We run machinery for a group of vegetable and arable farms, and in season we can't find enough drivers. I'd like an autonomous tracked farm tractor without a cab, ten a year, that takes our present implements and works a field alone. It's a premium machine, since a lost day in spring costs more than a dear part. Our own workshop has to keep it running with ordinary tools.

Give it 115 kW. It should pull 50 kN at 5 km/h, reach 12 km/h, and run ten hours at full power without a refill. The rear hitch is category 3 and lifts 8 t at the hooks; the front one is category 2 and lifts 3 t. We need a 1,000 rpm PTO to ISO 500 type 2 with 100 kW, 85 l/min of oil at 210 bar, and an 80 mm trailer ball to ISO 24347 with 4 t of nose load. Some newer implements are electric and plug into a 700 V socket to ISO 23316. Our beds differ, so the distance between track centres must go from 1.8 to 3.0 m. We change that a few times a season, in the yard.

The soil is wet and soft: stay under 45 kPa on average without an implement, and leave 350 mm under the chassis. For the low-loader it may weigh 10 t with its ballast, be 3.0 m wide with the tracks in, and 2.4 m high. Anyone standing on either side or at the nose must be able to stop it, and so must someone with a radio. If power fails, it brakes by itself. Work to ISO 18497.

# The design

## What soft ground and 8 t on the hooks demand

With ballast the budget is 8.55 t, or 84 kN. Two belts 610 wide on 1,820 between idler axles give 2.22 m², so 38 kPa.

A hook load of 78.5 kN acts 720 behind the rear idler: 57 kNm that lifts the nose. A 750 kg front weight, about 3.18 m ahead of that idler, gives back 23 kNm.

The gauge makes the hardest case. At 3.0 m each belt runs 1,500 from the centre line, and what joins it to the chassis must carry the rear hitch's load over that reach.

## Choices that shape the machine

| Question | Chosen | Alternative, and why it loses |
|---|---|---|
| Power | diesel, generator, 700 V motors | Battery: 115 kW × 10 h = 1,150 kWh, about 7.7 t at 150 Wh/kg. Hydrostatic: the implement socket needs a large generator anyway |
| Track drive | wheel raised to 925, over two idlers | Drive at idler height, 350: the 270 motor would hang down to 215, inboard of the belt |
| Gauge | sleeves sliding on two through beams | Bolted spacers: fixed steps, and each heavy track unit comes off for every change |
| Rear beam | solid 120 × 160 | Box with 16 walls: 339 MPa against 205 |
| Tanks and electrics | pods over the belts | In the bay: it is 897 wide, and engine, generator, coolers and valves fill it |

## Tracks that move out by 600 each

Hook load on the rear beam, per side: 78.5 × (1,630 + 430) / 860 / 2 = 94 kN. At the widest gauge that acts 1,039 outside the side frame's middle: 98 kNm. The solid bar's 477,000 mm³ then sees 205 MPa. Quenched and tempered 42CrMo4 yields at about 500 in this thickness. The front beam is less loaded and is a box.

The beams aren't welded. The side frames rest on them, screws on the neutral axis locate them, and two M20 jack screws at each corner clamp them against uplift. The sleeves slide on bronze strips with 3 mm of room and are clamped by M20 screws. At the widest gauge 251 mm of beam remains inside. Its end then presses on the sleeve's floor with at least 94 × (1,500 − 1,074) / 251 = 160 kN; what the 12 mm wall sees there must be worked out before release. A rod with a nut ends the travel.

## Belt, wheels and tension

Each track has two idler axles and four roller axles, the rollers in pairs on rockers that swing 4° each way. Wheels run on both sides of the belt's lugs and guide it. The drive wheel has 13 pockets for the 39 lugs.

A 63 mm cylinder tensions the front idler: 50 kN at 160 bar. In reverse at peak torque both runs pull on that idler with 2 × 16 / 0.316 = 101 kN; a check valve holds it, and a recoil valve opens at 380 bar, 118 kN. Half of that on each wheel, 105 outside the bearing, puts 123 MPa in the 80 mm idler shaft. The rollers' 60 mm shaft would see 292.

## Torque at the wheels

- **Pull:** 230 Nm × 45 covers the rated 10 kNm. On the 316 mm radius of the belt's cords, two wheels pull 63 kN. The motors could hold that up to 6.3 km/h, where each reaches its 55 kW; the fan and the electrical losses bring the engine to its limit a little sooner.
- **Speed:** 112 rpm gives 13.3 km/h.
- **Turning on the spot:** 0.7 × 84 × 1.82 / 4 = 27 kNm, or 15 kN a track at the narrowest gauge.
- **Holding:** spring-applied brakes of 300 Nm give 85 kN at the belts.

## Lifting

| Hitch | Needed | Given at 210 bar |
|---|---|---|
| Rear, two 110 cylinders: low, level, high | 67, 72, 59 kNm | 101, 106, 88 kNm |
| Front, two 85 cylinders that pull | 39 kNm | 53 kNm at the shortest lever |

The top link can pull with 81 kN. A 38 mm rib takes that across the rear wall to the side frames; alone it would see 169 MPa at its worst section, 130 from a frame. The trailer's 39 kN puts about 220 MPa in the drawbar's two cheeks where the base tube passes through them, even if that tube adds nothing.

The PTO has its own motor: 191 Nm × 5 = 955 Nm, 100 kW at 1,000 rpm.

## Stopping without a driver

One stop button is on the left pod's cheek, and one on each track's side plate, where its head stands out 38 past the belt at any gauge. The cheek's button is 1.4 m behind the front weight's face, out of reach from there, so the front hitch's carrier needs one too; how its cable follows the carrier's lift and tilt is to be worked out, and reach past deeper front implements is to be tested. A two-channel loop runs through them and the safety controller's contacts, which act for lidar and radio stop. Two force-guided relays then cut contactors, motor torque, valves and engine, and the current that holds the spring brakes open.

## Making ten a year

No piece justifies a stamping tool or a casting pattern, so nearly everything is plate, bar and tube.

| Pieces | Material | Process, and what it asks |
|---|---|---|
| Side frames, cheeks, arms, lugs, links | S355 | laser-cut flat plate, welded |
| Gauge beams, shafts, pins | 42CrMo4 | beams sawn and drilled; shafts and pins turned, and ground except for the weight's pin; none welded |
| Sleeves, carriers, cross tubes | S355 | sawn |
| Axle housings | S355 | turned; roller and front idler seats bored after welding |
| Hubs | C45 | turned |
| Idler and drive rims | S355 | rolled and welded |
| Hoods, deck, grille | DC01 | laser, straight bends |
| Pod trays, mast, weight shell | S235 | laser, bent or welded |
| Lamp pockets and recesses | PA12 | printed; tapered boxes with skewed walls, which would take many folds and welds in sheet |
| Tanks | HDPE | rotational moulding; even wall, round corners |
| Tyres | natural rubber | vulcanised onto the rims |

Bought: engine, generator, wheel and PTO drives, cooler pack, inverters, hydraulics, belts, quick hooks, bearings, sensors and controllers.

## Lines to parts that move

Seven lines go to each track unit: motor power, signals, two coolant hoses, brake, tensioner and stop button. They hang in a loop between two clamps, with at least 130 of slack at the widest gauge. The tilt cylinders' hoses arch up between cowl and pod, for slack as the arms sink.

## Building and servicing it

1. Weld the chassis, push the beams through and jack them up.
2. Fit oil tank, valves, PTO and engine set, then the coolers.
3. Pin the front lift cylinders, close nose and deck, and pin on both hitches.
4. Fill the pods and close their hoods.
5. Build each track unit aside. Belt and drive wheel go on together from the side, before the outer wheels, so the belt needs no slack. Slide the unit onto the beams and clamp it.

The pivots of rockers and hitch arms have grease nipples; axle bearings are standard sizes, greased for life. A hatch on wing screws uncovers the air cleaner.

## Check against the brief

The model below still lacks the carrier's stop button, the towing eyes, the gauge cylinders and the air cleaner's duct; no machine is released without them. PTO power and a 540 rpm stub wait for the buyer's answers.

Towing at full pull from the weight's jaw puts about 500 MPa in its cross pin, and a bogged machine can take more. Towing eyes on the side frames, sized for recovery, must replace the jaw; how a sling clears the weight is to be worked out.

| Target | Verdict |
|---|---|
| 115 kW | met by the engine's rating, but not on hot days: the air cleaner breathes the bay's warm air, which costs some power. It needs a duct from outside |
| 50 kN at 5 km/h | torque met, 63 kN at the belts, which leaves 13 for rolling resistance; grip on wet soil to be tested, as it must reach 50 / 84 = 0.6 of the weight. If it slips, add ballast, up to 10 t in all |
| 12 km/h | met, 13.3 |
| Ten hours | to be tested: about 350 l at 29 l/h is 12 h |
| 8 t rear, 3 t front | lifting moment met over the travel; strength and balance to be tested |
| Hitch categories | met: 965 and 825 between the balls |
| PTO | its motor is rated for 100 kW, but steady power misses that: with generator and motor at 95% each and the fan's 6 kW, (115 × 0.95 − 6) × 0.95 = 98 kW, less inverter and gear losses. Is that enough, or should engine, generator and PTO motor grow, at a cost in fuel and cooling? |
| Oil supply | met at the pump by its rating, not shown at the couplers: work out the drop through valves and pipes, and rate pump and relief valve higher to cover it |
| Ball, 4 t | static sum met, 220 MPa against S355's 345; jolts and fatigue are not in it and must be added; to be load-tested |
| 700 V socket | fitted; to be tested |
| Gauge 1.8 to 3.0 m | range met; change in the yard not met, as nothing drives the sleeves. Each side needs a hydraulic cylinder of 600 stroke, for 0.7 × 84 / 2 = 29 kN at the ground plus the sleeves' friction. How much that adds, and where a cylinder over 600 long even when closed finds room, is still open |
| 45 kPa | met, 38, and under 40 with full tanks |
| 350 mm clearance | met, 420; the front weight hangs at 259 until the hitch lifts it |
| 10 t | met, 8.55 t by the budget, under 8.9 with full tanks; to be weighed |
| 3.0 m wide | met, 2.65 |
| 2.4 m high | met, 2.10 |
| Stops, brakes, ISO 18497 | stops and brakes designed in, except for a stop within reach ahead of the weight; to be tested. ISO 18497 isn't shown yet: it takes a risk assessment, and proof that people close by are detected |
| Own workshop | to be tested on the first machine |
| Premium price | not costed |
| Works a field alone | navigation, lidar and cameras fitted; to be tested |
| Present implements | those with a 540 rpm shaft don't fit. Does the buyer have any? If so, the PTO needs a second stub and a 540 rpm limit on its motor's control |

Trade-offs I accept:

- Tracks (110 kW), PTO (100 kW) and fan (6 kW) share one 115 kW engine, so full draught and full PTO power can't be had together.
- With 8 t lifted, the average ground pressure is about 73 kPa.
- The tensioner has only 20 mm of inward travel, because the first roller stands close to the idler.

design.py (build123d, millimetres) builds the pieces and their assembly, and ends with product, the parts list, where each made piece names the folder of its shop programs. Its other words: bodies: what moves as one, the first standing still; joins: how the copies of a body hold; joints: a tree, each at 0 in the pose drawn; stops: copies that meet at the end of a range; loops: pins that close a linkage; couples: gears, screws, belts and cables; rolls: how it runs on the floor; cables: drawn only; order: each copy with the way it comes from, and how far; show: about six seconds of the product at work; along: threaded on before the wire is fixed; carries: the load of its use; yearly: how many are made in a year; spec: the ratings, loads, sizes and flows of such a product; drives: what moves each axis; tools: tool points with their payload; tolerances: datums, sizes and fits that matter, by piece. Part 1 of 6:

FILE: design.py
"""Cabless diesel-electric field tractor on two rubber tracks. The nose points to -y and the left side is +x."""
import math
from functools import cache

from build123d import *


def polar(radius, angle, centre=(0, 0)):
    return centre[0] + radius * math.cos(math.radians(angle)), centre[1] + radius * math.sin(math.radians(angle))


def bearing_of(start, end):
    return math.degrees(math.atan2(end[1] - start[1], end[0] - start[0]))


def circle_of(count, diameter, start=0):
    return [polar(diameter / 2, start + 360 * k / count) for k in range(count)]


def grid(xs, ys):
    return [(x, y) for x in xs for y in ys]


def both(value):
    return -value, value


def sized(points, size):
    return [(*point, size) for point in points]


# Stock plate, and the inside radius that the brake gives each thickness
T2, T3, T5, T6, T10, T13, T16, T19, T25, T38, T51, T76 = 2.28, 3.04, 4.76, 6.35, 9.53, 12.7, 15.88, 19.05, 25.4, 38.1, 50.8, 76.2
BEND_RADIUS = {T2: 2.5, T3: 3.2, T5: 6.4, T6: 8}
WELD_PLAY = 0.2  # on the diameter of a hole that takes a welded bar or tube; root gaps are drawn closed and beads are left out

# Metric screws: pitch, clearance hole, hexagon across flats and height, socket head, button head and height, nut height
PITCH = {3: 0.5, 4: 0.7, 5: 0.8, 6: 1, 8: 1.25, 10: 1.5, 12: 1.75, 16: 2, 20: 2.5, 24: 3}
CLEAR = {3: 3.4, 4: 4.5, 5: 5.5, 6: 7, 8: 10, 10: 12, 12: 14, 16: 18, 20: 22}
HEXAGON = {4: (7, 2.8), 6: (10, 4), 8: (13, 5.3), 10: (16, 6.4), 12: (18, 7.5), 16: (24, 10), 20: (30, 12.5), 24: (36, 15)}
SOCKET = {4: 7, 6: 10, 8: 13, 10: 16, 12: 18, 16: 24, 20: 30}
BUTTON = {3: (5.7, 1.65), 4: (7.6, 2.2), 5: (9.5, 2.75), 6: (10.5, 3.3), 8: (14, 4.4), 10: (17.5, 5.5)}
NUT = {4: 3.2, 6: 5.2, 8: 6.8, 10: 8.4, 12: 10.8, 16: 14.8, 20: 18, 24: 21.5}
CLINCH = {4: (5.4, 7.9, 2), 5: (6.4, 8.7, 2), 6: (8.7, 11, 4)}  # self-clinching nuts: hole, body and its height

# Chassis: two side frames, tied by the gauge beams, belly, rear wall and cooler shelf
CLEARANCE, DECK_Z = 420, 1650
SIDE_X = 474  # outer face of a side frame
BAY_X = SIDE_X - T25
BEAM_Y, BEAM_Z, BEAM_REACH = 430, 550, 1325
BEAM_W, BEAM_H, BEAM_WALL, BEAM_R = 120, 160, 16, 24
BEAM_PLAY, BEAM_SCREW_X = 1, (372, 415)  # the beams aren't welded: the frames rest on them, and screws on the neutral axis locate them
JACK_X, JACK_Y = BAY_X - 25, both(24)  # two screws at each corner clamp the beam up against the frame, and take the 31 kN with which a loaded hitch lifts the body off it
WALL_Y, WALL_TOP = 520, 1315  # front face and top of the rear wall
BROW_Y, SHOULDER, TAIL = -770, (230, DECK_Z), (560, 1335)
SIDE_OUTLINE = [(-860, CLEARANCE, 40), (815, CLEARANCE, 40), (815, 650, 60), (590, 800, 80), (*TAIL, 10), (*SHOULDER, 10), (BROW_Y, DECK_Z, 5), (BROW_Y, 1480, 30), (-930, 1370, 40), (-930, 1230, 60), (-1150, 1060, 40), (-1150, 640, 40), (-940, 600, 60)]
SIDE_WINDOWS = [[(-700, 1120), (-140, 1170), (-140, 1570), (-700, 1570)], [(0, 1270), (290, 1330), (290, 1470), (190, 1570), (0, 1570)], [(-500, 700), (-90, 700), (-90, 1020), (-500, 900)], [(180, 700), (460, 700), (460, 1130), (180, 1130)]]
SHELF_Z, SHELF_Y, COOLER_STAY = 665, (-1290, -980), (357, -1035, 1105)
MOUNT_Y, MOUNT_X, MOUNT_Z = (-760, 45), 360, 790
DECK_SCREW_Y, DECK_SCREW_X = (-725, -450, -150, 120), SIDE_X - T25 / 2
STAY_Y, STAY_Z = (BROW_Y, -60), (1560, 1645)
STOP_ROD, STOP_ROD_L, EARTH_BOLT = (-300, 530), 690, (-600, 850)
RAM_HOSE_Z, RAM_HOSE_HOLE = 680, 70
# Lines to a track unit, as (diameter, along the clamp, across it): power, signal, coolant twice, brake, tensioner, stop button
TRACK_LINES = [(28, 25, 66), (12, 63, 66), (16, 101, 66), (16, 139, 66), (8, 63, 26), (10, 101, 26), (6, 139, 26)]
LINE_CLAMP, LINE_CLAMP_Z, FRAME_CLAMP_Y, TRACK_CLAMP_Y, LOOP_Z = (162, 90, 30), 790, -70, 254, 470

# Pods stand on two carriers each, over the rising run of the belt
POD_X = 590
FLOOR_AT, FLOOR_RISE = (-1311, 765), 18.8
CARRIER_AT, CARRIER_W, CARRIER_H, CARRIER_REACH = (750, 1330), 80, 60, 1200  # along the floor
CARRIER_WALL, CARRIER_R, CARRIER_SCREW_X = 10, 15, (660, 1000)
TRAY_T = T6
TRAY_X = POD_X + TRAY_T

# Track units. u is measured outward from the middle of a belt
GAUGE, GAUGE_RANGE = 1860, (1800, 3000)
TRACK_X = GAUGE / 2
BELT_W, CARCASS, TREAD_H, TREADS = 610, 35, 40, 40
BELT_PITCHES, CORD = 39, 11  # the steel cords lie so far under the inner face; along them belt and sprocket have a pitch of 152.7
TREAD_SWEEP, TREAD_TOP, TREAD_ROOT, TREAD_GAP, TREAD_PHASE = 155, 42, 76, 14, 0.55
LUG_H, LUG_ROOT, LUG_TOP = 60, (96, 130), (52, 104)  # guide lugs, along and across, 5 from the wheels on each side
IDLER_Y, IDLER_R, ROLLER_R, DRIVE_R = 910, 275, 145, 305
IDLER_Z, ROLLER_Z = TREAD_H + CARCASS + IDLER_R, TREAD_H + CARCASS + ROLLER_R
DRIVE = (650, 925)
BELT_WHEELS = [(-IDLER_Y, IDLER_Z, IDLER_R), (IDLER_Y, IDLER_Z, IDLER_R), (*DRIVE, DRIVE_R)]
ROCKER_Y, ROCKER_Z, ROCKER_ARM, ROCKER_SWING = 320, 290, 160, 4
WHEEL_U, WHEEL_W, DISC_U, FLANGE_T = 70, 215, 150, 22
IDLER_RIM_D, ROLLER_RIM_D, ROLLER_RIM_WALL = 520, 273, 10
HUBS = {"idler": (160, 270, 230, 8), "roller": (120, 205, 170, 5)}  # barrel, flange, bolt circle, bolts
HUB_END, CAP_U, CAP_T, CAP_D, HUB_COVER_T = 295, 257, 32, {"idler": 110, "roller": 90}, 4
# Axle cartridges: idlers run in bearings ISO 355 32216, rollers in 33112
HOUSING_D, SEAT_D, SHAFT_D, SEAL_D = {"idler": 170, "roller": 140}, {"idler": 140, "roller": 100}, {"idler": 80, "roller": 60}, {"idler": 110, "roller": 80}
BEARINGS = {"idler": (35.25, 33, 28), "roller": (30, 30, 23)}  # widths of the whole, the cone and the cup
HOUSING_U, SEAT_U, SEAL_W, SHAFT_U, SHAFT_FILLET = 105, 55, 12, CAP_U - 3, 2
NOSE_U = {kind: SEAT_U + whole for kind, (whole, _, _) in BEARINGS.items()}
CONE_U = {kind: NOSE_U[kind] - cone for kind, (_, cone, _) in BEARINGS.items()}
CONE_PRESS, CUP_PRESS, HUB_SLIP, SHIM_T = 0.02, 0.04, 0.03, 2  # shims behind the cones set the end play
HOUSING_COLLAR, WELD_BEVEL = 12, 6  # the front housing's collar seats in the slider, and both sides are welded flush in a bevel, clear of the fork
IDLER_FLANGE_D, IDLER_FLANGE_T, IDLER_FLANGE_BOLTS = 250, 16, circle_of(6, 215)
CHEEK_U, CHEEK_TOP, FORK_PLAY = T76 / 2 + 1, 600, 2
SLEEVE_W, SLEEVE_H, SLEEVE_WALL, SLEEVE_R, SLEEVE_X = 150, 190, 12, 24, (SIDE_X + (GAUGE - GAUGE_RANGE[0]) / 2, 1330)
CREST_Z, CREST_Y = 634, (250, 345, 507)  # the cheeks rise into the sleeves' top corners: foot of the slope, and the crest's ends
STRIP_W, STRIP_T = 70, (SLEEVE_H - BEAM_H) / 2 - SLEEVE_WALL  # a beam has 3 of room all round, and is clamped down on a wear strip
CLAMP_X, STOP_LUG_X = (555, 625), 520
# The side screws of a unit's two sleeves face each other and set its toe; the side strips opposite them are ground to suit, and take the track's pull
SIDE_SCREW_X, SIDE_PAD, SIDE_STRIP_W = (555, 740), (50, 130), 110
GAUGE_TRAVEL = [(g - GAUGE) / 2 for g in GAUGE_RANGE]
TOWER_U, TOWER_T, TOWER_R, SIDE_PLATE_U = -215, T38, 225, 290
RIB_W, RIB_T, RIB_R = 70, 25, 203
RIB_FEET = {"chord": (SLEEVE_W / 2 - BEAM_Y, 600, RIB_R), "strut": (SLEEVE_W / 2 + BEAM_Y, 500, -RIB_R)}
SIDE_PLATE_BOLTS = grid((225, 290), (515, 580))
SIDE_BUTTON = (100, 630)  # a stop button on each side plate stands outside the belt at any gauge, clear of all wheels
TENSION_TRAVEL, ROD_SEAT_Y, TENSION_SEAT_Y, TENSIONER_L = (-20, 80), -740, -440, 230
FOOT_BALL, ROD_BALL = (50, 26), (40, 28)  # the cylinder swivels at both ends, so it takes no side load: diameter, and centre from the face that it bears on
SLIDER_H, SLIDER_NOSE, SLIDER_PLAY = 220, 115, 0.2  # its top and bottom edges are milled, and left bare
SLIDER_END, SLIDER_TAIL, SLIDER_THROAT = -690, -518, 84  # the tail reaches back over the cylinder to the aiming screws
SLIDE_PLATE, SLIDE_Y, SLIDE_SHIM_T, SLIDE_SCREWS = (75, 250, 12), -900, 1, grid([0], (-90, 0, 90))  # the shims are peeled to give the play after welding
FORK_H = SLIDER_H + 2 * (SLIDER_PLAY + SLIDE_PLATE[2] + SLIDE_SHIM_T)
FORK_TIES = {"upper": (-1030, -530), "lower": (-1030, -740)}  # they close the fork into a box round the slider
TIE_TABS = [(-985, -935), (-865, -815)]  # in slots of the cheeks, they hold the ties parallel
TAIL_TIES, TAIL_TIE_L = [(BEAM_Y + SLEEVE_W / 2, 606, -28), (450, 318, 0)], 330  # (y, z, slope): they close the cheeks' tails into a box from sleeve to rear idler
# The slider pivots between the front screws, which are set before the wheels go on. The rear pair lies behind the wheels at any tension: it aims the slider by 0.2 degrees either way, and so steers the belt
TRACKING_SCREWS, TRACKING_PLAY = [(-780, IDLER_Z - 80), (-780, IDLER_Z + 80), (-608, IDLER_Z + 75)], 0.05
ACCUMULATOR_Y = -100
# Wheel drive: motor, brake and planetary gear in one
MOTOR_D, MOTOR_U, ROTOR_D, DRIVE_RATIO = 270, -420, 170, 45
MOTOR_GLANDS = [(-390, 0), (-352, 0), (-314, 0), (-276, 0), (-352, 20)]  # u, and degrees below the level
SPINDLE_BOLTS, DRIVE_BOLTS = circle_of(12, 336, 15), circle_of(12, 344)
DRUM_D, DRUM_END, DRIVE_DISC_U, DRIVE_RIM_W = 290, 270, 78, 400
POCKETS, POCKET = 13, (102, 146)  # in the drive rim, along and across
LUG_PLAY = (3, 7)  # in the sprocket, at a lug's root and at its top, which swings as it enters

# Every pivot takes a 40 mm pin; eyes run between two lugs
PIN_D, PIN_HOLE, BUSH_D, EYE_D, EYE_W, FORK_GAP = 40, 40.5, 50, 80, 60, 62
LUG_SPAN, LUG_R, POST_D, FORK_W, FORK_THROAT, ROD_THROAT = 110, 55, 70, 78, 114, 135
PIN_GRIP = {"rocker": 2 * (CHEEK_U + T19), "lug": FORK_GAP + 2 * T19 + T25, "hitch": FORK_GAP + 2 * T25, "fork": FORK_W}
CLIP_GROOVE, COLLAR_D, COLLAR_W, SPRING_PIN_L = (37.5, 1.85), 52, 18, 55
PIN_SHIM_T, PIN_END_PLAY = 1.5, 0.1  # a shim under each circlip takes up the scatter of the welded lugs
PIN_HEAD_D, PIN_HEAD_T, LOCK_R, GREASE_D = 76, 10, 29, 4  # a screw through the head keeps a pin from turning; grease comes from a nipple on its axis
ROCKER_BUSH_L, BALL_EYE_D, BALL_SEAT_D, BALL_RING_W = 30, 86, 68, 22  # spherical plain bearings ISO 12240 GEH 40
BALL_PRESS, BORE_CLIP_GROOVE = 0.05, (71, 2.65)  # their seats grip them by 0.005 to 0.05 (68 P7), between a shoulder and a DIN 472 circlip
PIN_ACCESS_D = 90  # the tilt cylinders' pins are drawn through plugged holes in the pods' walls, ahead of the batteries and through the urea tank

# Front hitch, category 2: points (y, z)
FRONT_X = SIDE_X + T19 + FORK_GAP / 2
FRONT_PIVOT, CARRIER_PIVOT, CARRIER_HEAD, LIFT_EYE, ARM_TUBE = (-700, 560), (-1775, 620), (-1765, 1045), (-1030, 528), (-1650, 568)
LIFT_TOP, TILT_BASE = (-860, 1200), (-1090, 985)
FRONT_LUGS = [(FRONT_PIVOT, 57), (LIFT_TOP, 78), (TILT_BASE, -76)]
FRONT_LIFT_RANGE, FRONT_TILT_RANGE = (-21, 23), (-12, 18)  # the hooks reach from 218 to 1133
TILT_HOSE_BOW = 120  # the tilt cylinders' hoses arch up between cowl and pod, and give this slack as the arms sink
UPRIGHT_X = FRONT_X - FORK_GAP / 2 - T25
CROSS_TUBES, CROSS_TUBE_D = [(-1840, 1145), (-1840, 1042)], 60
SPACERS, SPACER_D = [(-1830, 950), (-1790, 724)], 54
TOP_HOLES, TOP_PIN_D, TOP_GAP = [(-1905, z) for z in (1160, 1092, 1026)], 25.4, T51 + 1
FRONT_HOOK, HOOK_L, BALL_D, BALL_W = (-2025, 620), 195, 64, 45  # category 3 hooks and balls, ISO 730
HOOK_FOOT, PAWL_STROKE, PAWL_Y = 65, 28, BALL_D / 2 + 1
HOOK_X = UPRIGHT_X - HOOK_FOOT / 2  # 825 between the balls, ISO 730 category 2

# Front weight
WEIGHT_X, WEIGHT_FACE_X, WEIGHT_BACK_X = 445, 380, 355
WEIGHT_Y, WEIGHT_Z = (-2422, -2367, -2316, -2208, -2112), (262, 355, 749, 855)
EAR_HOLES, JAW_Z, JAW_W, JAW_REACH = [(-2055, 1168), (-2050, 1095)], (500, 583), 115, 105
WEIGHT_LUG_X, WEIGHT_LUG_Z, HITCH_PIN_D = 310, (510, 730), 28  # category 2 lower pins, ISO 730

# Rear hitch, category 3
REAR_X = SIDE_X + FORK_GAP / 2
LINK_PIVOT, LINK_EYE, REAR_HOOK = (750, 505), (1170, 505), (1630, 505)
ARM_PIVOT, ARM_TIP, ARM_PEAK, TORQUE_TUBE, BASE_TUBE = (480, 1290), (930, 1260), (855, 1480), (715, 1385), (626, 505)
REAR_LUGS = [(LINK_PIVOT, 120), (ARM_PIVOT, 205)]
TORQUE_TUBE_D, PEAK_TUBE_D, TUBE_LUG_SPAN, RAM_X = 120, 70, LINK_PIVOT[0] - BASE_TUBE[0], 370
RAM_BASE, RAM_TOP = polar(TUBE_LUG_SPAN, 66, BASE_TUBE), polar(TUBE_LUG_SPAN, -76, TORQUE_TUBE)
REAR_LIFT_RANGE = (-18, 38)  # the hooks reach from 223 to 1082, ISO 730 category 3
STABILISER_X, STABILISER_EYE = 190, (425, 1385)  # from the links' pivot axis to (x, y) on a link
TOP_LINK, TOP_LINK_L, TOP_LINK_PIN_D = (735, 1090), 760, 31.75
TOP_LINK_DROOP, TOP_LINK_RISE = 20, 63.4  # below and above the level
WALL_RIB = [(60, 140), (BAY_X, 35)]  # x and depth of the rib that takes the top link's 81 kN to the side frames
DRAWBAR_BALL_Y, DRAWBAR_X, BALL_SPIGOT, BALL_BOLTS = 1113, 95, 50, grid(both(68), (-35, 45))  # 150 behind the PTO's end
KEEPER_PINS, KEEPER_Z, KEEPER_W = [(-100, 150), (-100, 95)], 131, 50  # (y, z) from the ball's foot

# Cylinders: bore, outside, rod, barrel length from its pin, pin distance as drawn, stroke in and out from there
CYLINDERS = {"lift": (85, 95, 35, 420, math.dist(LIFT_TOP, LIFT_EYE), (135, 115)), "tilt": (80, 95, 40, 475, math.dist(TILT_BASE, CARRIER_HEAD), (135, 185)), "rear": (110, 130, 50, 440, math.dist(RAM_BASE, RAM_TOP), (90, 170))}

# Corners of the left pod's hood, in three rings: sill, waist and eaves, each from the nose round to the tail; then the ridge
POD_CORE = (900, -500, 1350)
SILL_NOSE_X, SILL_FRONT_X, SILL_REAR_Y, POD_TAIL = 760, 1255, 100, (1100, 290)
WAIST_NOSE, WAIST_FRONT, WAIST_REAR = (822, -1381, 1013), (1303, -1025, 1090), (1318, 100, 1350)
EAVES_NOSE, EAVES_FRONT, EAVES_REAR, EAVES_TAIL = (900, -1177, 1540), (1228, None, 1602), (None, 80, 1590), (None, 230, 1535)
RIDGE_FRONT, RIDGE_REAR = (940, -778, 1658), (None, -40, 1662)
WALL_CABLE_WINDOW, WALL_CABLE_HOLE = (-430, -140, 1190, 1295), (-942, 1335)
FLANGE_W, HOOD_SCREW_AT = 60, 42

# Lamp recesses, as (x, z) on the nose and cheek facets; a web at the crease parts the long recess in two
NOSE_RECESS, RECESS_DEPTH = [(660, 1496), (676, 1338), (856, 1336), (880, 1493)], 38
LAMP_MOUTHS = [[(897, 1340), (1152, 1394), (1178, 1536), (921, 1496)], [(972, 1212), (1138, 1238), (1152, 1378), (994, 1344)]]
LAMP_SEATS = [(1100, -985, 1456), (1084, -1035, 1304)]
BEZEL_NOSE, BEZEL_CHEEK = [(637, 1536), (666, 1320)], [(978, 1338), (955, 1194), (1154, 1224), (1180, 1386), (1252, 1405), (1225, 1597)]
LAMP_D, LAMP_SQUARE, LAMP_SCREWS = 88, 104, [(-42, -42), (42, 42), (-42, 42)]
POCKET_STUDS, RECESS_STUDS = [(985, 1532), (1110, 1551), (1195, 1450)], [(700, 1517), (845, 1516)]
BUTTONS = [(1238, 1252), (1244, 1202), (1252, 1142)]
FLAP = [(905, 1186), (1262, 1186), (1277, 1104), (905, 1042)]
FILLER, FUEL_CAP = (712, 1428), (740, -150)
HANDLES, DOOR = [(-865, 1245), (-330, 1328)], [(-445, 1250), (-170, 1314), (-170, 1392), (-445, 1378)]  # (y, z) on the flank
DOOR_SCREWS, DOOR_WINDOW = [(-433, 1318), (-182, 1352)], [(-420, 1266), (-195, 1318), (-195, 1381), (-420, 1369)]
BROW_FIXING = grid((660, 700), [-1030])  # two screws on each hood take a work lamp
ANTENNAS = {"Short antenna": [(690, -480), (877, -180), (897, -58)], "Long antenna": [(866, -345), (876, -262)]}

# Grille, cowl, deck and top cover, as (y, z)
GRILLE = [(-1198, 1504), (-1260, 1274), (-1236, 1188), (-1330, 1127), (-1333, 730), (-1305, SHELF_Z), (-1235, SHELF_Z)]
COWL_X, SLOT_FIELD, SLOT_W, SLOT_L, SLOT_PITCH = 420, 378, 8, 30, (12, 40)
SLOT_MARGIN = 10  # the slots stop short of the bends
COWL_SEAM, COWL_LAP, COWL_GRIP = -1050, 25, (60, 14, -1072)  # the finger slot: length, width and y
GRILLE_SCREWS = grid((-300, 0, 300), [-1265])
BROW_X, BROW_Z, BROW_BOLTS, COWL_SCREWS = 530, (1565, 1668), grid([509], (1590, 1628)), grid((-400, -215, 0, 215, 400), [1590])
COVER_Y, COVER_TOP, COVER_FOOT = (-653, 170), 1722, 36
COVER_SCREWS = grid((-400, -135, 135, 400), (COVER_Y[0] - 25, COVER_Y[1] + 25))
LIGHT_Z, LIGHT_X, LIGHT_Y, LIGHT_L, MARKER_X, MARKER_L = 1703, 218, -340, 340, 432, 66
GNSS_AT, TAIL_PIPE = grid(both(300), [60]), (-200, 50)
HATCH, HATCH_LAP, TANK_FILLER, OIL_FILLER_D = (-15, 405, -170, 165), 30, (-100, -120), 42  # on the deck's tail, over the air cleaner
HATCH_SCREWS = grid((HATCH[0] - HATCH_LAP / 2, HATCH[1] + HATCH_LAP / 2), (HATCH[2] - HATCH_LAP / 2, HATCH[3] + HATCH_LAP / 2))
ENGINE_FILLER = (330, -730)  # behind the brow, on the engine's cool side; its tube guides the dipstick down into the sump
HEADER, HEADER_SIZE, HEADER_CAP_D = (65, -727), (410, 70, 140), 46  # under the deck behind the brow, at the top of both coolant circuits
HEADER_CAPS, HEADER_FEET = grid((-45, 135), [0]), grid(both(185), both(20))
BAFFLE_Y, CORE_X, CORE_TOP = -1168, 335, 1455
MAST_W, MAST_FOOT, MAST_NECK, MAST_HEAD, MAST_FIN = 100, (-20, 70), (-250, 1960), (-385, -262, 2020), (-45, 2004)
GROMMET_D, DECK_GROMMET, MAST_GROMMET = 50, (330, -250), (0, 25)
MAST_SCREWS, LIDAR_Y = grid(both(80), (-15, 65)), -328

# Engine bay
CRANK = (0, -100, 930)  # middle of the flywheel housing's face
BELL_BOLTS, BELL_SPIGOT = circle_of(12, 428.6, 15), 409.6  # SAE J617 No. 3
MOUNT_H, FOOT_T = 60, 25
PUMP_AT, PUMP_BOLTS = (285, 195), grid([0], both(73))  # SAE J744 B flange
EXHAUST_FEET, EXHAUST_Y, EXHAUST_Z = grid(both(22), (80, 250)), 165, 232
COOLER_FEET, OIL_TANK_FEET = grid(both(365), (-1190, -1005)), grid(both(250), both(325))
PTO_MOTOR_Z, PTO_MOTOR_D, PTO_DROP, PTO_RATIO, PTO_CASE, PTO_NOSE = 845, 290, 132, 5, 130, 320
PTO_STUB_L, GUARD_X, GUARD_H = 104, 142.5, 125  # the stub ends 667 ahead of the hooks, ISO 730; master shield ISO 500
# The stub is ISO 500 type 2, for 1000 rpm and up to 115 kW: 21 involute teeth of 16/32 pitch, which no 540 rpm yoke fits
SPLINES, SPLINE_MODULE, SPLINE_ANGLE, SPLINE_TOOTH = 21, 25.4 / 16, 30, 2.37  # the tooth's thickness on the pitch circle
SPLINE_D, SPLINE_ROOT, SPLINE_L, SPLINE_LEAD = 34.87, 31.1, 64, (5, 30)  # the lead-in's length and angle
LOCK_GROOVE_AT, LOCK_GROOVE_D, LOCK_GROOVE_R = 25.5, 29.4, 6.8  # for the yoke's lock, from the stub's end
PTO_BOLTS, GUARD_SCREWS = grid(both(165), (PTO_MOTOR_Z - 150, PTO_MOTOR_Z, PTO_MOTOR_Z + 130)), grid([PTO_NOSE - 18], (-PTO_DROP - 30, -PTO_DROP + 50))
AIR_CLEANER_X, INTAKE_D, AIR_CLEANER_FEET, VALVE_FEET = -330, 80, grid((-405, -255), (800, 960)), grid((255, 405), (780, 960))
PANEL_X, PANEL_Z = 190, 1183  # the plugs pass over the wall's rib, under the torque tube at its lowest, and inboard of the cylinders' pins
PANEL, PANEL_WINDOW, PANEL_HOLES = (124, 62), (95, 46), grid(both(110), both(48))  # half sizes
PANEL_SCREWS = [(s * PANEL_X + x, PANEL_Z + z) for s in (1, -1) for x, z in PANEL_HOLES]
COUPLERS, SOCKETS = grid((-72, -24, 24, 72), both(24)), {"Power socket": (-45, 70), "ISOBUS socket": (58, 44)}  # place across, hole
NAVIGATION_FEET = grid(both(135), (-470, -330))
RESISTOR_Z, RESISTOR_H, RESISTOR_FEET = 1160, 100, grid(both(70), both(100))
RESISTOR_SCREWS = [(x, RESISTOR_Z + z) for x, z in RESISTOR_FEET]
HORN, HORN_L, HORN_H, HORN_FEET = (200, -1225), 60, 70, grid(both(58), [0])  # on the cooler shelf, behind the grille
HORN_SCREWS = [(HORN[0] + x, HORN[1] + y) for x, y in HORN_FEET]

# Right pod: tanks, as sections (y, z) over the floor
TANK_WALL, TANK_R, MAT_T = 6, 22, 8
STRAP_W, STRAP_T, STRAP_R, STRAP_FOOT = 40, 3, 4.5, 42
LINER_T, LINER_SQUEEZE = 8, 1
TANK_X = TRAY_X + MAT_T
TANKS = {"fuel": [(-905, 1600), (-775, 1640), (-45, 1640), (175, 1538)], "urea": [(-1240, 1152), (-1104, 1500), (-975, 1500)]}
STRAP_X, UREA_REACH, FILLER_D = {"fuel": (790, 880), "urea": (650,)}, 875, 50
# Fuel outlet and return, urea outlet: place and direction. The outlets lie at the lowest edges
TANK_PORTS = [((-720, TANKS["fuel"][0][0], 962), (0, -1, 0)), ((-745, TANKS["fuel"][0][0], 1230), (0, -1, 0)), ((-UREA_REACH, -1185, 854), (-1, 0, 0))]
LEVEL_PORTS = [((-950, TANKS["fuel"][0][0], 962), (0, -1, 0)), ((-UREA_REACH, -1160, 905), (-1, 0, 0))]
UREA_PUMP, UREA_PUMP_H, UREA_PUMP_FEET = (1030, 335), 90, grid(both(67), both(28))  # (x, run), under the service flap
UREA_PUMP_SCREWS = [(UREA_PUMP[0] + x, UREA_PUMP[1] + run) for x, run in UREA_PUMP_FEET]
PORT_D, TAIL_D, TAIL_L, NECK_D = 16, 11, 25, 42
MAT_X, MAT_RUN = (720, 900, 1150), (470, 1480)
WALL_PADS, SILL_PADS, UREA_STOP_RUN = [(-1090, 1150), (-700, 1350), (-100, 1400)], (0.3, 0.7), 240

# Left pod: inverters, junction box and fuse box on the wall, batteries and controllers on the floor as (x, run)
INVERTERS, INVERTER_FEET = grid((-680, -455, -230, -5), [1430]), grid(both(85), both(120))
JUNCTION, JUNCTION_FEET = (-620, 1190), grid(both(165), both(50))
FUSE_BOX, FUSE_BOX_H, FUSE_BOX_FEET = (-1075, 1265), 42, grid(both(78), both(32))
WALL_UNITS = [(at, INVERTER_FEET) for at in INVERTERS] + [(JUNCTION, JUNCTION_FEET), (FUSE_BOX, FUSE_BOX_FEET)]
BLADE_X, BLADE_BOX, BLADE_FEET = 1205, (-307, 1335), grid(both(78), both(16))  # the blade fuses stand behind the service door
HOOD_PLUG, HOOD_PLUG_H, HOOD_PLUG_FEET = (1110, 690), 50, grid(both(52), both(18))
HOOD_PLUG_SCREWS = [(HOOD_PLUG[0] + x, HOOD_PLUG[1] + run) for x, run in HOOD_PLUG_FEET]
BATTERIES, BATTERY_L, BATTERY_W, BATTERY_H = grid((760, 945), [465]), 278, 175, 190  # EN 50342 size L3
BATTERY_SCREWS = [(x, run + end) for x, run in BATTERIES for end in both(BATTERY_L / 2 + 27)]
CABINET, CABINET_W, CABINET_L, CABINET_H = (1020, 1045), 290, 490, 100
CABINET_PORTS, CABINET_PORT_Z = (-155, 15, 170), 58
CABINET_SCREWS = [(CABINET[0] + x, CABINET[1] + run) for x, run in grid(both(CABINET_W / 2 + 24), both(200))]
CONTROLLERS, CONTROLLER_FEET = grid([CABINET[0]], (890, 1060)), grid(both(115), both(55))
CONTROLLER_SCREWS = [(x + dx, run + dy) for x, run in CONTROLLERS for dx, dy in CONTROLLER_FEET]
CONVERTER, CONVERTER_H, CONVERTER_FEET = (CABINET[0], 1430), 75, grid(both(112), both(40))
RECEIVER, RECEIVER_H, RECEIVER_FEET = (CABINET[0], 1560), 55, grid(both(77), both(30))
UNIT_SCREWS = [(x + dx, run + dy) for (x, run), feet in ((CONVERTER, CONVERTER_FEET), (RECEIVER, RECEIVER_FEET)) for dx, dy in feet]
BOARD_AT, BOARD_W, BOARD_H, BOARD_HOLES, POST_H = (CABINET[0], 1210), 160, 130, grid((-74, 0, 74), both(59)), 12
PLUGS = {"loop": (-56, 55), "controller": (-24, 55), "supply": (46, 55), "drives": (-27, -55), "valves": (20, -55), "brakes": (50, -55), "release": (70, 7)}
BOARD_POSTS = [(BOARD_AT[0] + x, BOARD_AT[1] + y) for x, y in BOARD_HOLES]

SIDES = {"left": 1, "right": -1}
UP, DOWN, AHEAD, BACK, LEFT, RIGHT = (0, 0, 1), (0, 0, -1), (0, -1, 0), (0, 1, 0), (1, 0, 0), (-1, 0, 0)


def closed(spans):
    """A face from the start, middle and end of each corner's arc, with straight lines between the arcs."""
    edges = []
    for (start, middle, end), (following, _, _) in zip(spans, spans[1:] + spans[:1]):
        if (end - start).length > 1e-6:
            edges.append(Edge.make_three_point_arc(start, middle, end))
        if (following - end).length > 1e-6:
            edges.append(Edge.make_line(end, following))
    face = Face(Wire(edges))
    return face if face.normal_at().Z > 0 else -face


def contour(corners, radius=0):
    """A polygon of corners (x, y) or (x, y, corner radius)."""
    points, spans = [Vector(*c[:2]) for c in corners], []
    for k, corner in enumerate(corners):
        r, here = corner[2] if len(corner) > 2 else radius, points[k]
        before, after = (points[k - 1] - here).normalized(), (points[(k + 1) % len(points)] - here).normalized()
        half = math.radians(before.get_angle(after)) / 2
        spans.append((here + before * (r / math.tan(half)), here + (before + after).normalized() * (r / math.sin(half) - r), here + after * (r / math.tan(half))))
    return closed(spans)


def headings(circles):
    """The direction of the tangent that leaves each circle (x, y, r) for the next, anticlockwise."""
    return [bearing_of(a, b) - math.degrees(math.asin((b[2] - a[2]) / math.dist(a[:2], b[:2]))) for a, b in zip(circles, circles[1:] + circles[:1])]


def wrap(circles):
    """The outline that a band takes round circles (x, y, r), anticlockwise; a negative r is a hollow, 0 a corner."""
    ways, spans = headings(circles), []
    for k, (x, y, r) in enumerate(circles):
        turn = (ways[k] - ways[k - 1]) % 360 - 360 * (r < 0)
        spans.append([Vector(*polar(r, ways[k - 1] - 90 + turn * share, (x, y))) for share in (0, 0.5, 1)])
    return closed(spans)


def oblong(x0, x1, y0, y1, radius=0):
    return contour([(x0, y0), (x1, y0), (x1, y1), (x0, y1)], radius)


def disc(diameter, x=0, y=0):
    return Face(Wire.make_circle(diameter / 2, Plane((x, y, 0))))


def plate(thickness, outline, holes=(), windows=()):
    """A flat piece on z = 0 with round holes (x, y, d) and cut-outs."""
    with BuildPart() as part:
        with BuildSketch():
            add(outline)
            for cut in [*(disc(d, x, y) for x, y, d in holes), *windows]:
                add(cut, mode=Mode.SUBTRACT)
        extrude(amount=thickness)
    return part.part


def turned(profile):
    """A round piece about z from its half section (r, z)."""
    with BuildPart() as part:
        with BuildSketch(Plane.XZ):
            add(contour(profile))
        revolve(axis=Axis.Z)
    return part.part


def tube(outside, inside, length):
    return plate(length, disc(outside), [(0, 0, inside)] if inside else [])


def box_tube(width, height, wall, radius, length):
    return plate(length, oblong(*both(width / 2), *both(height / 2), radius), windows=[oblong(*both(width / 2 - wall), *both(height / 2 - wall), radius - wall)])


def block(x0, x1, y0, y1, z0, z1, radius=0):
    return Solid.extrude(Pos(0, 0, z0) * oblong(min(x0, x1), max(x0, x1), min(y0, y1), max(y0, y1), radius), (0, 0, z1 - z0))


def peg(at, way, diameter, length):
    return Solid.make_cylinder(diameter / 2, length, Plane(at, z_dir=way))


def tapped(at, way, size, depth, drilled=None):
    """The room of a blind tapped hole: the thread, the core below it (three pitches, if not drilled deeper) and the drill's point."""
    core, floor = (size - PITCH[size]) / 2, drilled or depth + 3 * PITCH[size]
    section = contour([(0, 0), (size / 2, 0), (size / 2, depth), (core, depth), (core, floor), (0, floor + 0.6 * core)])
    return Plane(at, z_dir=way) * Solid.revolve(Plane.XZ * section, 360, Axis.Z)


def shaped(bodies, less=()):
    """One piece from the features that are added and those that are taken away."""
    with BuildPart() as part:
        add(bodies)
        if less:
            add(less, mode=Mode.SUBTRACT)
    return part.part


def common(first, second):
    with BuildPart() as part:
        add(first)
        add(second, mode=Mode.INTERSECT)
    return part.part


def mirrored(piece):
    with BuildPart() as part:
        add(piece)
        mirror(about=Plane.YZ, mode=Mode.REPLACE)
    return part.part


def normal_of(corners):
    points = [Vector(c) for c in corners]
    return sum((a.cross(b) for a, b in zip(points, points[1:] + points[:1])), Vector()).normalized()


def plane_of(corners, behind):
    """The plane of a facet, facing away from the point behind it, with its x axis level."""
    normal = normal_of(corners)
    normal *= math.copysign(1, normal.dot(Vector(corners[0]) - Vector(behind)))
    level = Vector(UP).cross(normal)
    return Plane(corners[0], level if level.length > 1e-6 else LEFT, normal)


def lying(point, *facets):
    """The point with its open coordinates (None) worked out so that it lies in the planes of the facets."""
    planes = [(normal_of(f), Vector(f[0])) for f in facets]
    planes += [(way, way * value) for way, value in zip((Vector(LEFT), Vector(BACK), Vector(UP)), point) if value is not None]
    (a, p), (b, q), (c, r) = planes
    return tuple((b.cross(c) * a.dot(p) + c.cross(a) * b.dot(q) + a.cross(b) * c.dot(r)) / a.dot(b.cross(c)))


def inset(corners, margins):
    """A flat polygon in space with each side moved inward by its margin."""
    points, normal, moved = [Vector(c) for c in corners], normal_of(corners), []
    for k, here in enumerate(points):
        before, after = (here - points[k - 1]).normalized(), (points[(k + 1) % len(points)] - here).normalized()
        moved.append(here + (after * margins[k - 1] - before * margins[k]) / before.cross(after).dot(normal))
    return moved

def folded(thickness, facets, behind, holes=(), windows=(), radius=None):
    """Sheet folded along the sides that its facets share. The metal lies on the side away from the point behind the first facet.
    Holes are (x, y, z, d); windows are faces that lie in a facet."""
    facets, inside = [[Vector(c) for c in facet] for facet in facets], radius or BEND_RADIUS[thickness]
    if normal_of(facets[0]).dot(facets[0][0] - Vector(behind)) < 0:
        facets[0].reverse()
    same = lambda a, b: (a - b).length < 1e-4
    sides_of = lambda facet: list(zip(facet, facet[1:] + facet[:1]))
    margins, bends = [[0] * len(facet) for facet in facets], []
    for j in range(1, len(facets)):
        i, k, a, b = next((i, k, a, b) for i in range(j) for k, (a, b) in enumerate(sides_of(facets[i])) if all(any(same(p, c) for c in facets[j]) for p in (a, b)))
        if any(same(a, p) and same(b, q) for p, q in sides_of(facets[j])):
            facets[j].reverse()
        m = next(m for m, corner in enumerate(facets[j]) if same(corner, b))
        first, second, line = normal_of(facets[i]), normal_of(facets[j]), (b - a).normalized()
        angle = math.atan2(first.cross(second).dot(line), first.dot(second))
        radius = inside if angle > 0 else -inside - thickness
        margins[i][k] = margins[j][m] = radius * math.tan(angle / 2)
        bends.append((i, k, j, m, line, math.degrees(angle), radius))
    flats, normals = [inset(f, m) for f, m in zip(facets, margins)], [normal_of(f) for f in facets]
    faces, cuts = [Face(Wire.make_polygon(f)) for f in flats], [[] for _ in flats]
    planes = [Plane(f[0], z_dir=n) for f, n in zip(flats, normals)]

    def nearest(point):
        near = [k for k, plane in enumerate(planes) if abs(plane.to_local_coords(point).Z) < 2 * thickness]
        return near[0] if len(near) == 1 else min(near, key=lambda k: faces[k].distance_to(point))

    for *at, d in holes:
        k = nearest(Vector(at))
        cuts[k].append(Wire.make_circle(d / 2, Plane(Vector(at).project_to_plane(planes[k]), z_dir=normals[k])))
    for window in windows:
        cuts[nearest(window.center())].append(window.outer_wire())
    features = [Solid.extrude(Face(face.outer_wire(), inner), normal * thickness) for face, inner, normal in zip(faces, cuts, normals)]
    for i, k, j, m, line, angle, radius in bends:
        (a, b), (d, c) = sides_of(flats[i])[k], sides_of(flats[j])[m]
        axis, rise = Axis(a - normals[i] * radius, line), normals[i] * thickness
        slips = [line * (c - a).dot(line), line * (d - b).dot(line)]
        section = lambda t: Wire.make_polygon([a + slips[0] * t, b + slips[1] * t, b + slips[1] * t + rise, a + slips[0] * t + rise]).rotate(axis, angle * t)
        if max(s.length for s in slips) < 1e-4:
            features.append(Solid.revolve(Face(section(0)), abs(angle), axis if angle > 0 else axis.reverse()))
        else:
            features.append(Solid.make_loft([section(t / 4) for t in range(5)]))
    return shaped(features)


def strip(profile, x0, x1):
    """The facets of a strip from x0 to x1 that follows a profile of points (y, z)."""
    return [[(x0, *a), (x1, *a), (x1, *b), (x0, *b)] for a, b in zip(profile, profile[1:])]


def pane(plane, corners, radius=0):
    """A face in the plane through points that are dropped onto it."""
    return plane * contour([tuple(plane.to_local_coords(Vector(c)))[:2] for c in corners], radius)


@cache
def hex_bolt(size, length):
    with BuildPart() as part:
        with BuildSketch():
            RegularPolygon(HEXAGON[size][0] / 2, 6, major_radius=False)
        extrude(amount=HEXAGON[size][1])
        add(peg((0, 0, 0), DOWN, size, length))
    return part.part


def keyed(head, top, size):
    """A screw with the hexagon socket sunk into its head."""
    with BuildPart() as part:
        add(head)
        with BuildSketch(Plane.XY.offset(top)):
            RegularPolygon(0.3 * size, 6, major_radius=False)
        extrude(amount=-0.55 * top, mode=Mode.SUBTRACT)
    return part.part


@cache
def cap_screw(size, length):
    return keyed(turned([(0, -length), (size / 2, -length), (size / 2, 0), (SOCKET[size] / 2, 0), (SOCKET[size] / 2, size), (0, size)]), size, size)


@cache
def button_screw(size, length):
    across, top = BUTTON[size]
    return keyed(turned([(0, -length), (size / 2, -length), (size / 2, 0), (across / 2, 0), (across / 2, 0.7 * top, 0.6 * top), (0.38 * size, top), (0, top)]), top, size)


def set_screw(size, length):
    return shaped([peg((0, 0, 0), DOWN, size, length)], [Pos(0, 0, -size / 2) * plate(size / 2, contour(circle_of(6, 0.577 * size)))])


def nut(size, across, height):
    return plate(height, contour(circle_of(6, across / math.cos(math.radians(30)))), [(0, 0, size)])


def lock_nut(size):
    across = HEXAGON[size][0]
    return shaped([nut(size, across, NUT[size]), tube(0.87 * across, size, NUT[size] + 1.8)])


def clinch_nut(size):
    hole, body, height = CLINCH[size]
    return turned([(size / 2, -0.9), (hole / 2, -0.9), (hole / 2, 0), (body / 2, 0), (body / 2, height), (size / 2, height)])


def along_floor(run, rise=0):
    """A point (y, z) so far along a pod's floor and so far above it."""
    return polar(rise, FLOOR_RISE + 90, polar(run, FLOOR_RISE, FLOOR_AT))


def lock_hole(at, turn):
    """The tapped hole for the screw that locks a pin's head."""
    return *polar(LOCK_R, turn, at), 8


def make_side_frame():
    pins = sized([FRONT_PIVOT, LIFT_TOP, TILT_BASE, LINK_PIVOT, ARM_PIVOT], PIN_HOLE)
    posts = sized([polar(LUG_SPAN, turn, at) for at, turn in FRONT_LUGS + REAR_LUGS], POST_D + WELD_PLAY)
    beams = [Pos(y, BEAM_Z) * oblong(*both(BEAM_W / 2 + BEAM_PLAY), -BEAM_H / 2 - 2 * BEAM_PLAY, BEAM_H / 2, BEAM_R) for y in both(BEAM_Y)]
    carriers = [Pos(*along_floor(run, -CARRIER_H / 2)) * Rot(0, 0, FLOOR_RISE) * oblong(*both((CARRIER_W + WELD_PLAY) / 2), *both((CARRIER_H + WELD_PLAY) / 2), CARRIER_R) for run in CARRIER_AT]
    frame = plate(T25, contour(SIDE_OUTLINE), [*pins, *posts, (*BASE_TUBE, TORQUE_TUBE_D + WELD_PLAY), (*STOP_ROD, 20), (*EARTH_BOLT, 10), lock_hole(*FRONT_LUGS[1])], [*beams, *carriers, *(contour(w, 50) for w in SIDE_WINDOWS)])
    return shaped([frame], [tapped((y, DECK_Z, T25 / 2), AHEAD, 8, 20) for y in DECK_SCREW_Y])


def beam_screws():
    return [BEAM_REACH + x for reach in BEAM_SCREW_X for x in both(reach)]


def make_gauge_beam():
    return shaped([box_tube(BEAM_W, BEAM_H, BEAM_WALL, BEAM_R, 2 * BEAM_REACH)], [peg((BEAM_W / 2, 0, at), RIGHT, 16, BEAM_WALL) for at in beam_screws()])


def make_rear_gauge_beam():
    return shaped([plate(2 * BEAM_REACH, oblong(*both(BEAM_W / 2), *both(BEAM_H / 2), BEAM_R))], [tapped((-BEAM_W / 2, 0, at), LEFT, 16, 24) for at in beam_screws()])


def make_beam_block():
    return plate(T25, contour([(BEAM_SCREW_X[0] - 27, BEAM_Z - 40, 15), (BAY_X, BEAM_Z - 55), (BAY_X, BEAM_Z + 55), (BEAM_SCREW_X[0] - 27, BEAM_Z + 40, 15)]), [(x, BEAM_Z, CLEAR[16]) for x in BEAM_SCREW_X])


def make_jack_pad():
    return plate(T19, oblong(JACK_X - 35, BAY_X, *both(BEAM_W / 2 - 5)), sized(grid([JACK_X], JACK_Y), 20))


def jack_screws():
    return grid(both(JACK_X), [y + dy for y in both(BEAM_Y) for dy in JACK_Y])


def make_belly_plate():
    return plate(T13, oblong(*both(BAY_X), -840, WALL_Y), [(0, -700, 120), *sized(OIL_TANK_FEET, 10), *sized(jack_screws(), CLEAR[20])])


def make_rear_wall():
    holes = [(0, PTO_MOTOR_Z, PTO_MOTOR_D + 4), *sized(PTO_BOLTS, 16), *sized(AIR_CLEANER_FEET + VALVE_FEET, CLEAR[10]), *sized(PANEL_SCREWS + RESISTOR_SCREWS, 8)]
    return plate(T19, oblong(*both(BAY_X), CLEARANCE + 10, WALL_TOP), holes, [Pos(x, PANEL_Z) * oblong(*both(PANEL_WINDOW[0]), *both(PANEL_WINDOW[1]), 15) for x in both(PANEL_X)] + [disc(RAM_HOSE_HOLE, x, RAM_HOSE_Z) for x in both(RAM_X)])


def make_wall_rib():
    (middle, deep), (end, shallow) = WALL_RIB
    return plate(T38, contour([(end, 0), (end, shallow), (middle, deep, 100), (-middle, deep, 100), (-end, shallow), (-end, 0)]))


def make_cooler_shelf():
    front, rear = SHELF_Y
    outline = contour([(-400, front, 15), (400, front, 15), (400, -1145, 10), (BAY_X, -1135), (BAY_X, rear), (-BAY_X, rear), (-BAY_X, -1135), (-400, -1145, 10)])
    return plate(T13, outline, [*sized(COOLER_FEET, 12), *sized(GRILLE_SCREWS + HORN_SCREWS, 8)])


def make_cooler_stay():
    x, _, z = COOLER_STAY
    return plate(T13, contour([(x - 22, z - 25, 12), (BAY_X, z - 30), (BAY_X, z + 30), (x - 22, z + 25, 12)]), [(x, z, CLEAR[12])])


def make_engine_bracket():
    return plate(T25, contour([(MOUNT_X - 65, -60, 30), (BAY_X, -95), (BAY_X, 95), (MOUNT_X - 65, 60, 30)]), [(MOUNT_X, 0, 16)])


def make_pod_carrier():
    carrier = box_tube(CARRIER_W, CARRIER_H, CARRIER_WALL, CARRIER_R, CARRIER_REACH - BAY_X)
    return shaped([carrier], [peg((0, CARRIER_H / 2, x - BAY_X), AHEAD, 10, CARRIER_WALL + 1) for x in CARRIER_SCREW_X])


def make_pod_stay():
    low, high = STAY_Z
    stay = plate(T19, oblong(SIDE_X, POD_X, low, high), sized(BROW_BOLTS, 12))
    return shaped([stay], [tapped((POD_X, low + 25, T19 / 2), RIGHT, 10, 25)])


def belt_runs():
    """The line of the belt's cords as arcs and straights: (length, wheel, heading at the start, turn)."""
    ways, runs = headings(BELT_WHEELS), []
    for k, wheel in enumerate(BELT_WHEELS):
        turn, following = (ways[k] - ways[k - 1]) % 360, BELT_WHEELS[(k + 1) % 3]
        runs += [(math.radians(turn) * (wheel[2] + CORD), wheel, ways[k - 1], turn), (math.dist(polar(wheel[2], ways[k] - 90, wheel), polar(following[2], ways[k] - 90, following)), wheel, ways[k], 0)]
    return runs


def on_belt(pitches, count=BELT_PITCHES):
    """A frame on the belt's inner face, so many pitches along: x across, y the way it runs, z outward."""
    runs = belt_runs()
    left = pitches % count * sum(run[0] for run in runs) / count
    for length, wheel, heading, turn in runs:
        if left <= length:
            heading += turn * left / length
            at = polar(0 if turn else left, heading, polar(wheel[2], heading - 90, wheel))
            return Plane((0, *at), RIGHT, (0, *polar(1, heading - 90)))
        left -= length


def rim_turn():
    """The angle at which the drive rim's pockets meet the lugs."""
    lug = min((on_belt(k).origin for k in range(BELT_PITCHES)), key=lambda p: math.dist((p.Y, p.Z), polar(DRIVE_R, 45, DRIVE)))
    return bearing_of(DRIVE, (lug.Y, lug.Z)) - 90 + 180 / POCKETS


def make_belt():
    def band(inner, outer):
        inside, outside = (wrap([(y, z, r + grow) for y, z, r in BELT_WHEELS]) for grow in (inner, outer))
        return Solid.extrude(Plane.YZ.offset(-BELT_W / 2) * Face(outside.outer_wire(), [inside.outer_wire()]), (BELT_W, 0, 0))

    def bar(hand, width, z):
        ends = (hand * TREAD_GAP, TREAD_SWEEP / 2), (hand * (BELT_W / 2 + 5), -TREAD_SWEEP / 2)
        return Wire.make_polygon([(x, y + side * width / 2, z) for (x, y), side in zip((*ends, *ends[::-1]), (1, 1, -1, -1))])

    tread = {hand: Solid.make_loft([bar(hand, TREAD_ROOT, 2), bar(hand, TREAD_TOP, CARCASS + TREAD_H + 1)], True) for hand in (1, -1)}
    lug = Solid.make_loft([(Pos(0, 0, z) * oblong(*both(across / 2), *both(along / 2))).outer_wire() for (along, across), z in ((LUG_ROOT, 1), (LUG_TOP, -LUG_H))], True)
    with BuildPart() as part:
        add([on_belt(k + TREAD_PHASE + hand / 4, TREADS) * tread[hand] for k in range(TREADS) for hand in (1, -1)])
        add(band(CARCASS - 5, CARCASS + TREAD_H), mode=Mode.INTERSECT)
        add([band(0, CARCASS), *(on_belt(k) * lug for k in range(BELT_PITCHES))])
    return part.part


def make_sleeve():
    """Drilled through both sides, so that it fits at any corner; the side strip covers the spare holes."""
    sleeve = box_tube(SLEEVE_W, SLEEVE_H, SLEEVE_WALL, SLEEVE_R, SLEEVE_X[1] - SLEEVE_X[0])
    return shaped([sleeve], [*(peg((0, SLEEVE_H / 2, x - SLEEVE_X[0]), AHEAD, CLEAR[20], 15) for x in CLAMP_X), *(peg((SLEEVE_W / 2, 0, x - SLEEVE_X[0]), RIGHT, CLEAR[20], SLEEVE_W) for x in SIDE_SCREW_X)])


def make_wear_strip():
    return block(*both(STRIP_W / 2), -BEAM_H / 2 - STRIP_T, -BEAM_H / 2, 0, SLEEVE_X[1] - SLEEVE_X[0])


def make_side_strip():
    return plate(SLEEVE_W / 2 - SLEEVE_WALL - BEAM_W / 2, oblong(*both((SLEEVE_X[1] - SLEEVE_X[0]) / 2), *both(SIDE_STRIP_W / 2)))


def make_side_pad():
    return plate(T19, oblong(*both(SIDE_PAD[0] / 2), *both(SIDE_PAD[1] / 2), 10), [(0, 0, 20)])


def make_line_clamp():
    length, width, height = LINE_CLAMP
    return plate(height, oblong(0, length, 0, width), [(along, across, d) for d, along, across in TRACK_LINES])


def make_clamp_pad():
    return plate(T19, oblong(CLAMP_X[0] - 35, CLAMP_X[1] + 35, -48, 48, 10), [(x, 0, 20) for x in CLAMP_X])


def make_stop_lug():
    y, z = STOP_ROD
    return plate(T19, wrap([(SLEEVE_W / 2 - BEAM_Y, z - 45, 0), (y, z, 35), (SLEEVE_W / 2 - BEAM_Y, z + 60, 0)]), [(y, z, CLEAR[20])])


def sleeve_seats():
    return [Pos(y, BEAM_Z) * oblong(*both((SLEEVE_W + WELD_PLAY) / 2), *both((SLEEVE_H + WELD_PLAY) / 2), SLEEVE_R) for y in both(BEAM_Y)]


def make_frame_cheek():
    """The front idler's housing passes through the fork; the rollers' housings stop against the lower edge."""
    swing = math.radians(ROCKER_SWING)
    stop = ROCKER_Z + ROCKER_ARM * math.sin(swing) - (ROCKER_Z - ROLLER_Z) * math.cos(swing) + HOUSING_D["roller"] / 2 + 0.05
    lobes = [corner for y in both(ROCKER_Y) for corner in ((y - 75, stop, 10), (y - 45, ROCKER_Z - 55, 40), (y + 45, ROCKER_Z - 55, 40), (y + 75, stop, 10))]
    foot, near, far = CREST_Y
    top = [(far, CREST_Z, 0), (near, CREST_Z, 20), (foot, CHEEK_TOP, 100), (-foot, CHEEK_TOP, 100), (-near, CREST_Z, 20), (-far, CREST_Z, 0)]
    outline = [(-1040, 195, 40), (-720, 195, 60), (-590, stop, 40), *lobes, (640, stop, 60), (780, 210, 60), (1048, 210, 135), (1048, 490, 135), (760, 500, 200), *top, (-760, 515, 100), (-1040, 505, 40)]
    fork = wrap([(y, IDLER_Z, HOUSING_D["idler"] / 2 + FORK_PLAY) for y in (-1100, -IDLER_Y - TENSION_TRAVEL[0] - FORK_PLAY)])
    holes = [(IDLER_Y, IDLER_Z, HOUSING_D["idler"] + 0.4), (*STOP_ROD, 50), *sized(grid(both(ROCKER_Y), [ROCKER_Z]), PIN_HOLE), *(lock_hole((y, ROCKER_Z), 90) for y in both(ROCKER_Y))]
    holes += [*sized(TRACKING_SCREWS, 20), *((IDLER_Y + y, IDLER_Z + z, 16) for y, z in IDLER_FLANGE_BOLTS)]
    slots = [Pos(0, IDLER_Z + z) * oblong(start - WELD_PLAY / 2, end + WELD_PLAY / 2, *both((T19 + WELD_PLAY) / 2)) for start, end in TIE_TABS for z in both((FORK_H + T19) / 2)]
    return plate(T19, contour(outline), holes, [fork, *slots, *sleeve_seats(), wrap([(-130, 450, 65), (170, 450, 65)])])


def fork_tie(kind):
    (front, rear), tip = FORK_TIES[kind], CHEEK_U + T19
    half = [(CHEEK_U, front), *(corner for start, end in TIE_TABS for corner in ((CHEEK_U, start), (tip, start), (tip, end), (CHEEK_U, end))), (CHEEK_U, rear)]
    return plate(T19, contour(half + [(-x, y) for x, y in half[::-1]]), [(x, SLIDE_Y + y, CLEAR[10]) for x, y in SLIDE_SCREWS])


def make_upper_fork_tie():
    return fork_tie("upper")


def make_lower_fork_tie():
    return fork_tie("lower")


def make_tail_tie():
    return plate(T19, oblong(*both(CHEEK_U), 0, TAIL_TIE_L))


def slide_plate(thickness, hole):
    return plate(thickness, oblong(*both(SLIDE_PLATE[0] / 2), *both(SLIDE_PLATE[1] / 2)), sized(SLIDE_SCREWS, hole))


def make_tracking_screw():
    return shaped([set_screw(20, 26), peg((0, 0, -20), DOWN, 16, 10)])


def make_frame_top():
    return plate(T16, oblong(*both(CHEEK_U), *both(BEAM_Y - SLEEVE_W / 2 - 30)), [(0, ACCUMULATOR_Y, 20)])


def make_tension_seat():
    return plate(T25, oblong(*both(CHEEK_U), IDLER_Z - 36, BEAM_Z - SLEEVE_H / 2 - 30), [(0, IDLER_Z, CLEAR[20]), (0, IDLER_Z + 50, 20)])


def make_drive_tower():
    holes = [(*DRIVE, MOTOR_D + 10), (*STOP_ROD, 50), *((DRIVE[0] + y, DRIVE[1] + z, CLEAR[16]) for y, z in SPINDLE_BOLTS)]
    return plate(TOWER_T, wrap([(-505, 460, 40), (505, 460, 40), (*DRIVE, TOWER_R), (-505, 645, 40)]), holes, [*sleeve_seats(), contour([(-130, 510), (270, 510), (310, 900), (-130, 680)], 50)])


def rib_rise(kind):
    *foot, radius = RIB_FEET[kind]
    return round(bearing_of(foot, DRIVE) + math.degrees(math.asin(radius / math.dist(foot, DRIVE))), 1)


def rib(kind):
    """A flat bar along z, with its foot cut to sit on the sleeve's wall."""
    length, cut = round(math.sqrt(math.dist(RIB_FEET[kind][:2], DRIVE) ** 2 - RIB_R ** 2)), RIB_T / 2 * math.tan(math.radians(rib_rise(kind)))
    with BuildPart() as part:
        with BuildSketch(Plane.YZ):
            add(contour([(-RIB_T / 2, cut), (RIB_T / 2, -cut), (RIB_T / 2, length), (-RIB_T / 2, length)]))
        extrude(amount=RIB_W / 2, both=True)
    return part.part


def make_tower_chord():
    return rib("chord")


def make_tower_strut():
    return rib("strut")


def make_plate_bracket():
    return plate(T19, contour([(190, 480, 20), (BEAM_Y - SLEEVE_W / 2, 480), (BEAM_Y - SLEEVE_W / 2, 615), (190, 615, 20)]), sized(SIDE_PLATE_BOLTS, 16))


def make_side_plate():
    outline = contour([(-490, 392), (560, 385), (620, 420), (520, 675), (-500, 675), (-570, 520)], 25)
    seats = [Pos(y, BEAM_Z) * oblong(*both(SLEEVE_W / 2 + 2), *both(SLEEVE_H / 2 + 2), SLEEVE_R) for y in both(BEAM_Y)]
    return plate(T13, outline, [(*SIDE_BUTTON, 22.5), *((way * y, z, CLEAR[16]) for way in (1, -1) for y, z in SIDE_PLATE_BOLTS)], seats)


def make_rocker():
    drop = ROLLER_Z - ROCKER_Z
    outline = contour([(-ROCKER_ARM, drop - 50), (-70, drop - 35, 60), (70, drop - 35, 60), (ROCKER_ARM, drop - 50), (ROCKER_ARM, drop + 35), (40, 52, 45), (-40, 52, 45), (-ROCKER_ARM, drop + 35)])
    return plate(T76, outline, [(0, 0, BUSH_D), *sized(grid(both(ROCKER_ARM), [drop]), HOUSING_D["roller"] + WELD_PLAY)])


def slider_outline(stock=0):
    """With that much stock on the two sliding edges."""
    end, seat, edge, throat, brow = SLIDER_END + IDLER_Y, ROD_SEAT_Y + IDLER_Y, SLIDER_H / 2 + stock, SLIDER_THROAT / 2, 50
    half = [(seat, throat, 8), (end, throat, 0), (end, edge, 0), (edge - brow - SLIDER_NOSE, edge, 0), (-SLIDER_NOSE, brow, 20)]
    return contour(half + [(y, -z, r) for y, z, r in half[::-1]])


def socket_thread():
    return tapped((ROD_SEAT_Y + IDLER_Y, 0, T76 / 2), RIGHT, 20, 40)


def make_slider():
    r, floor = (HOUSING_D["idler"] + WELD_PLAY) / 2, T76 - HOUSING_COLLAR
    seat = turned([(0, 0), (r + WELD_BEVEL, 0), (r, WELD_BEVEL), (r, floor), (r + WELD_BEVEL, floor), (r + WELD_BEVEL, T76), (0, T76)])
    return shaped([plate(T76, slider_outline())], [seat, socket_thread()])


def make_slider_tail():
    """Butt-welded to the slider in a double V, since the two would not fit the mill as one"""
    root, end, low, high, bevel = SLIDER_END + IDLER_Y, SLIDER_TAIL + IDLER_Y, SLIDER_THROAT / 2, SLIDER_H / 2 - 6, 22
    return plate(T76, contour([(root, low + bevel), (root + bevel, low), (end, low, 5), (end, high, 10), (root + bevel, high), (root, high - bevel)]))


def ball(diameter, z):
    return Solid.make_sphere(diameter / 2, Plane.XY.offset(z))


def make_tension_foot():
    return shaped([peg((0, 0, 0), UP, 50, 5), peg((0, 0, 0), UP, 36, 15), ball(*FOOT_BALL)], [peg((0, 0, 0), UP, 20, 35)])


def make_tension_barrel():
    across, centre = FOOT_BALL
    barrel = turned([(0, centre - 10), (37.5, centre - 10), (37.5, TENSIONER_L), (20.1, TENSIONER_L), (20.1, TENSIONER_L - 30), (31.5, TENSIONER_L - 30), (31.5, 62), (0, 62)])
    return shaped([barrel, block(-14, 14, 30, 62, 20, 50)], [ball(across + 0.1, centre)])


def make_tension_rod():
    """The piston meets the gland at the end of the stroke."""
    across, centre, piston = ROD_BALL[0], TENSION_SEAT_Y - ROD_SEAT_Y - ROD_BALL[1], TENSIONER_L - 30 - TENSION_TRAVEL[1]
    rod = turned([(0, piston - 35), (31.4, piston - 35), (31.4, piston), (20, piston), (20, centre - 20), (15, centre - 20), (15, centre), (0, centre)])
    return shaped([rod, ball(across, centre)])
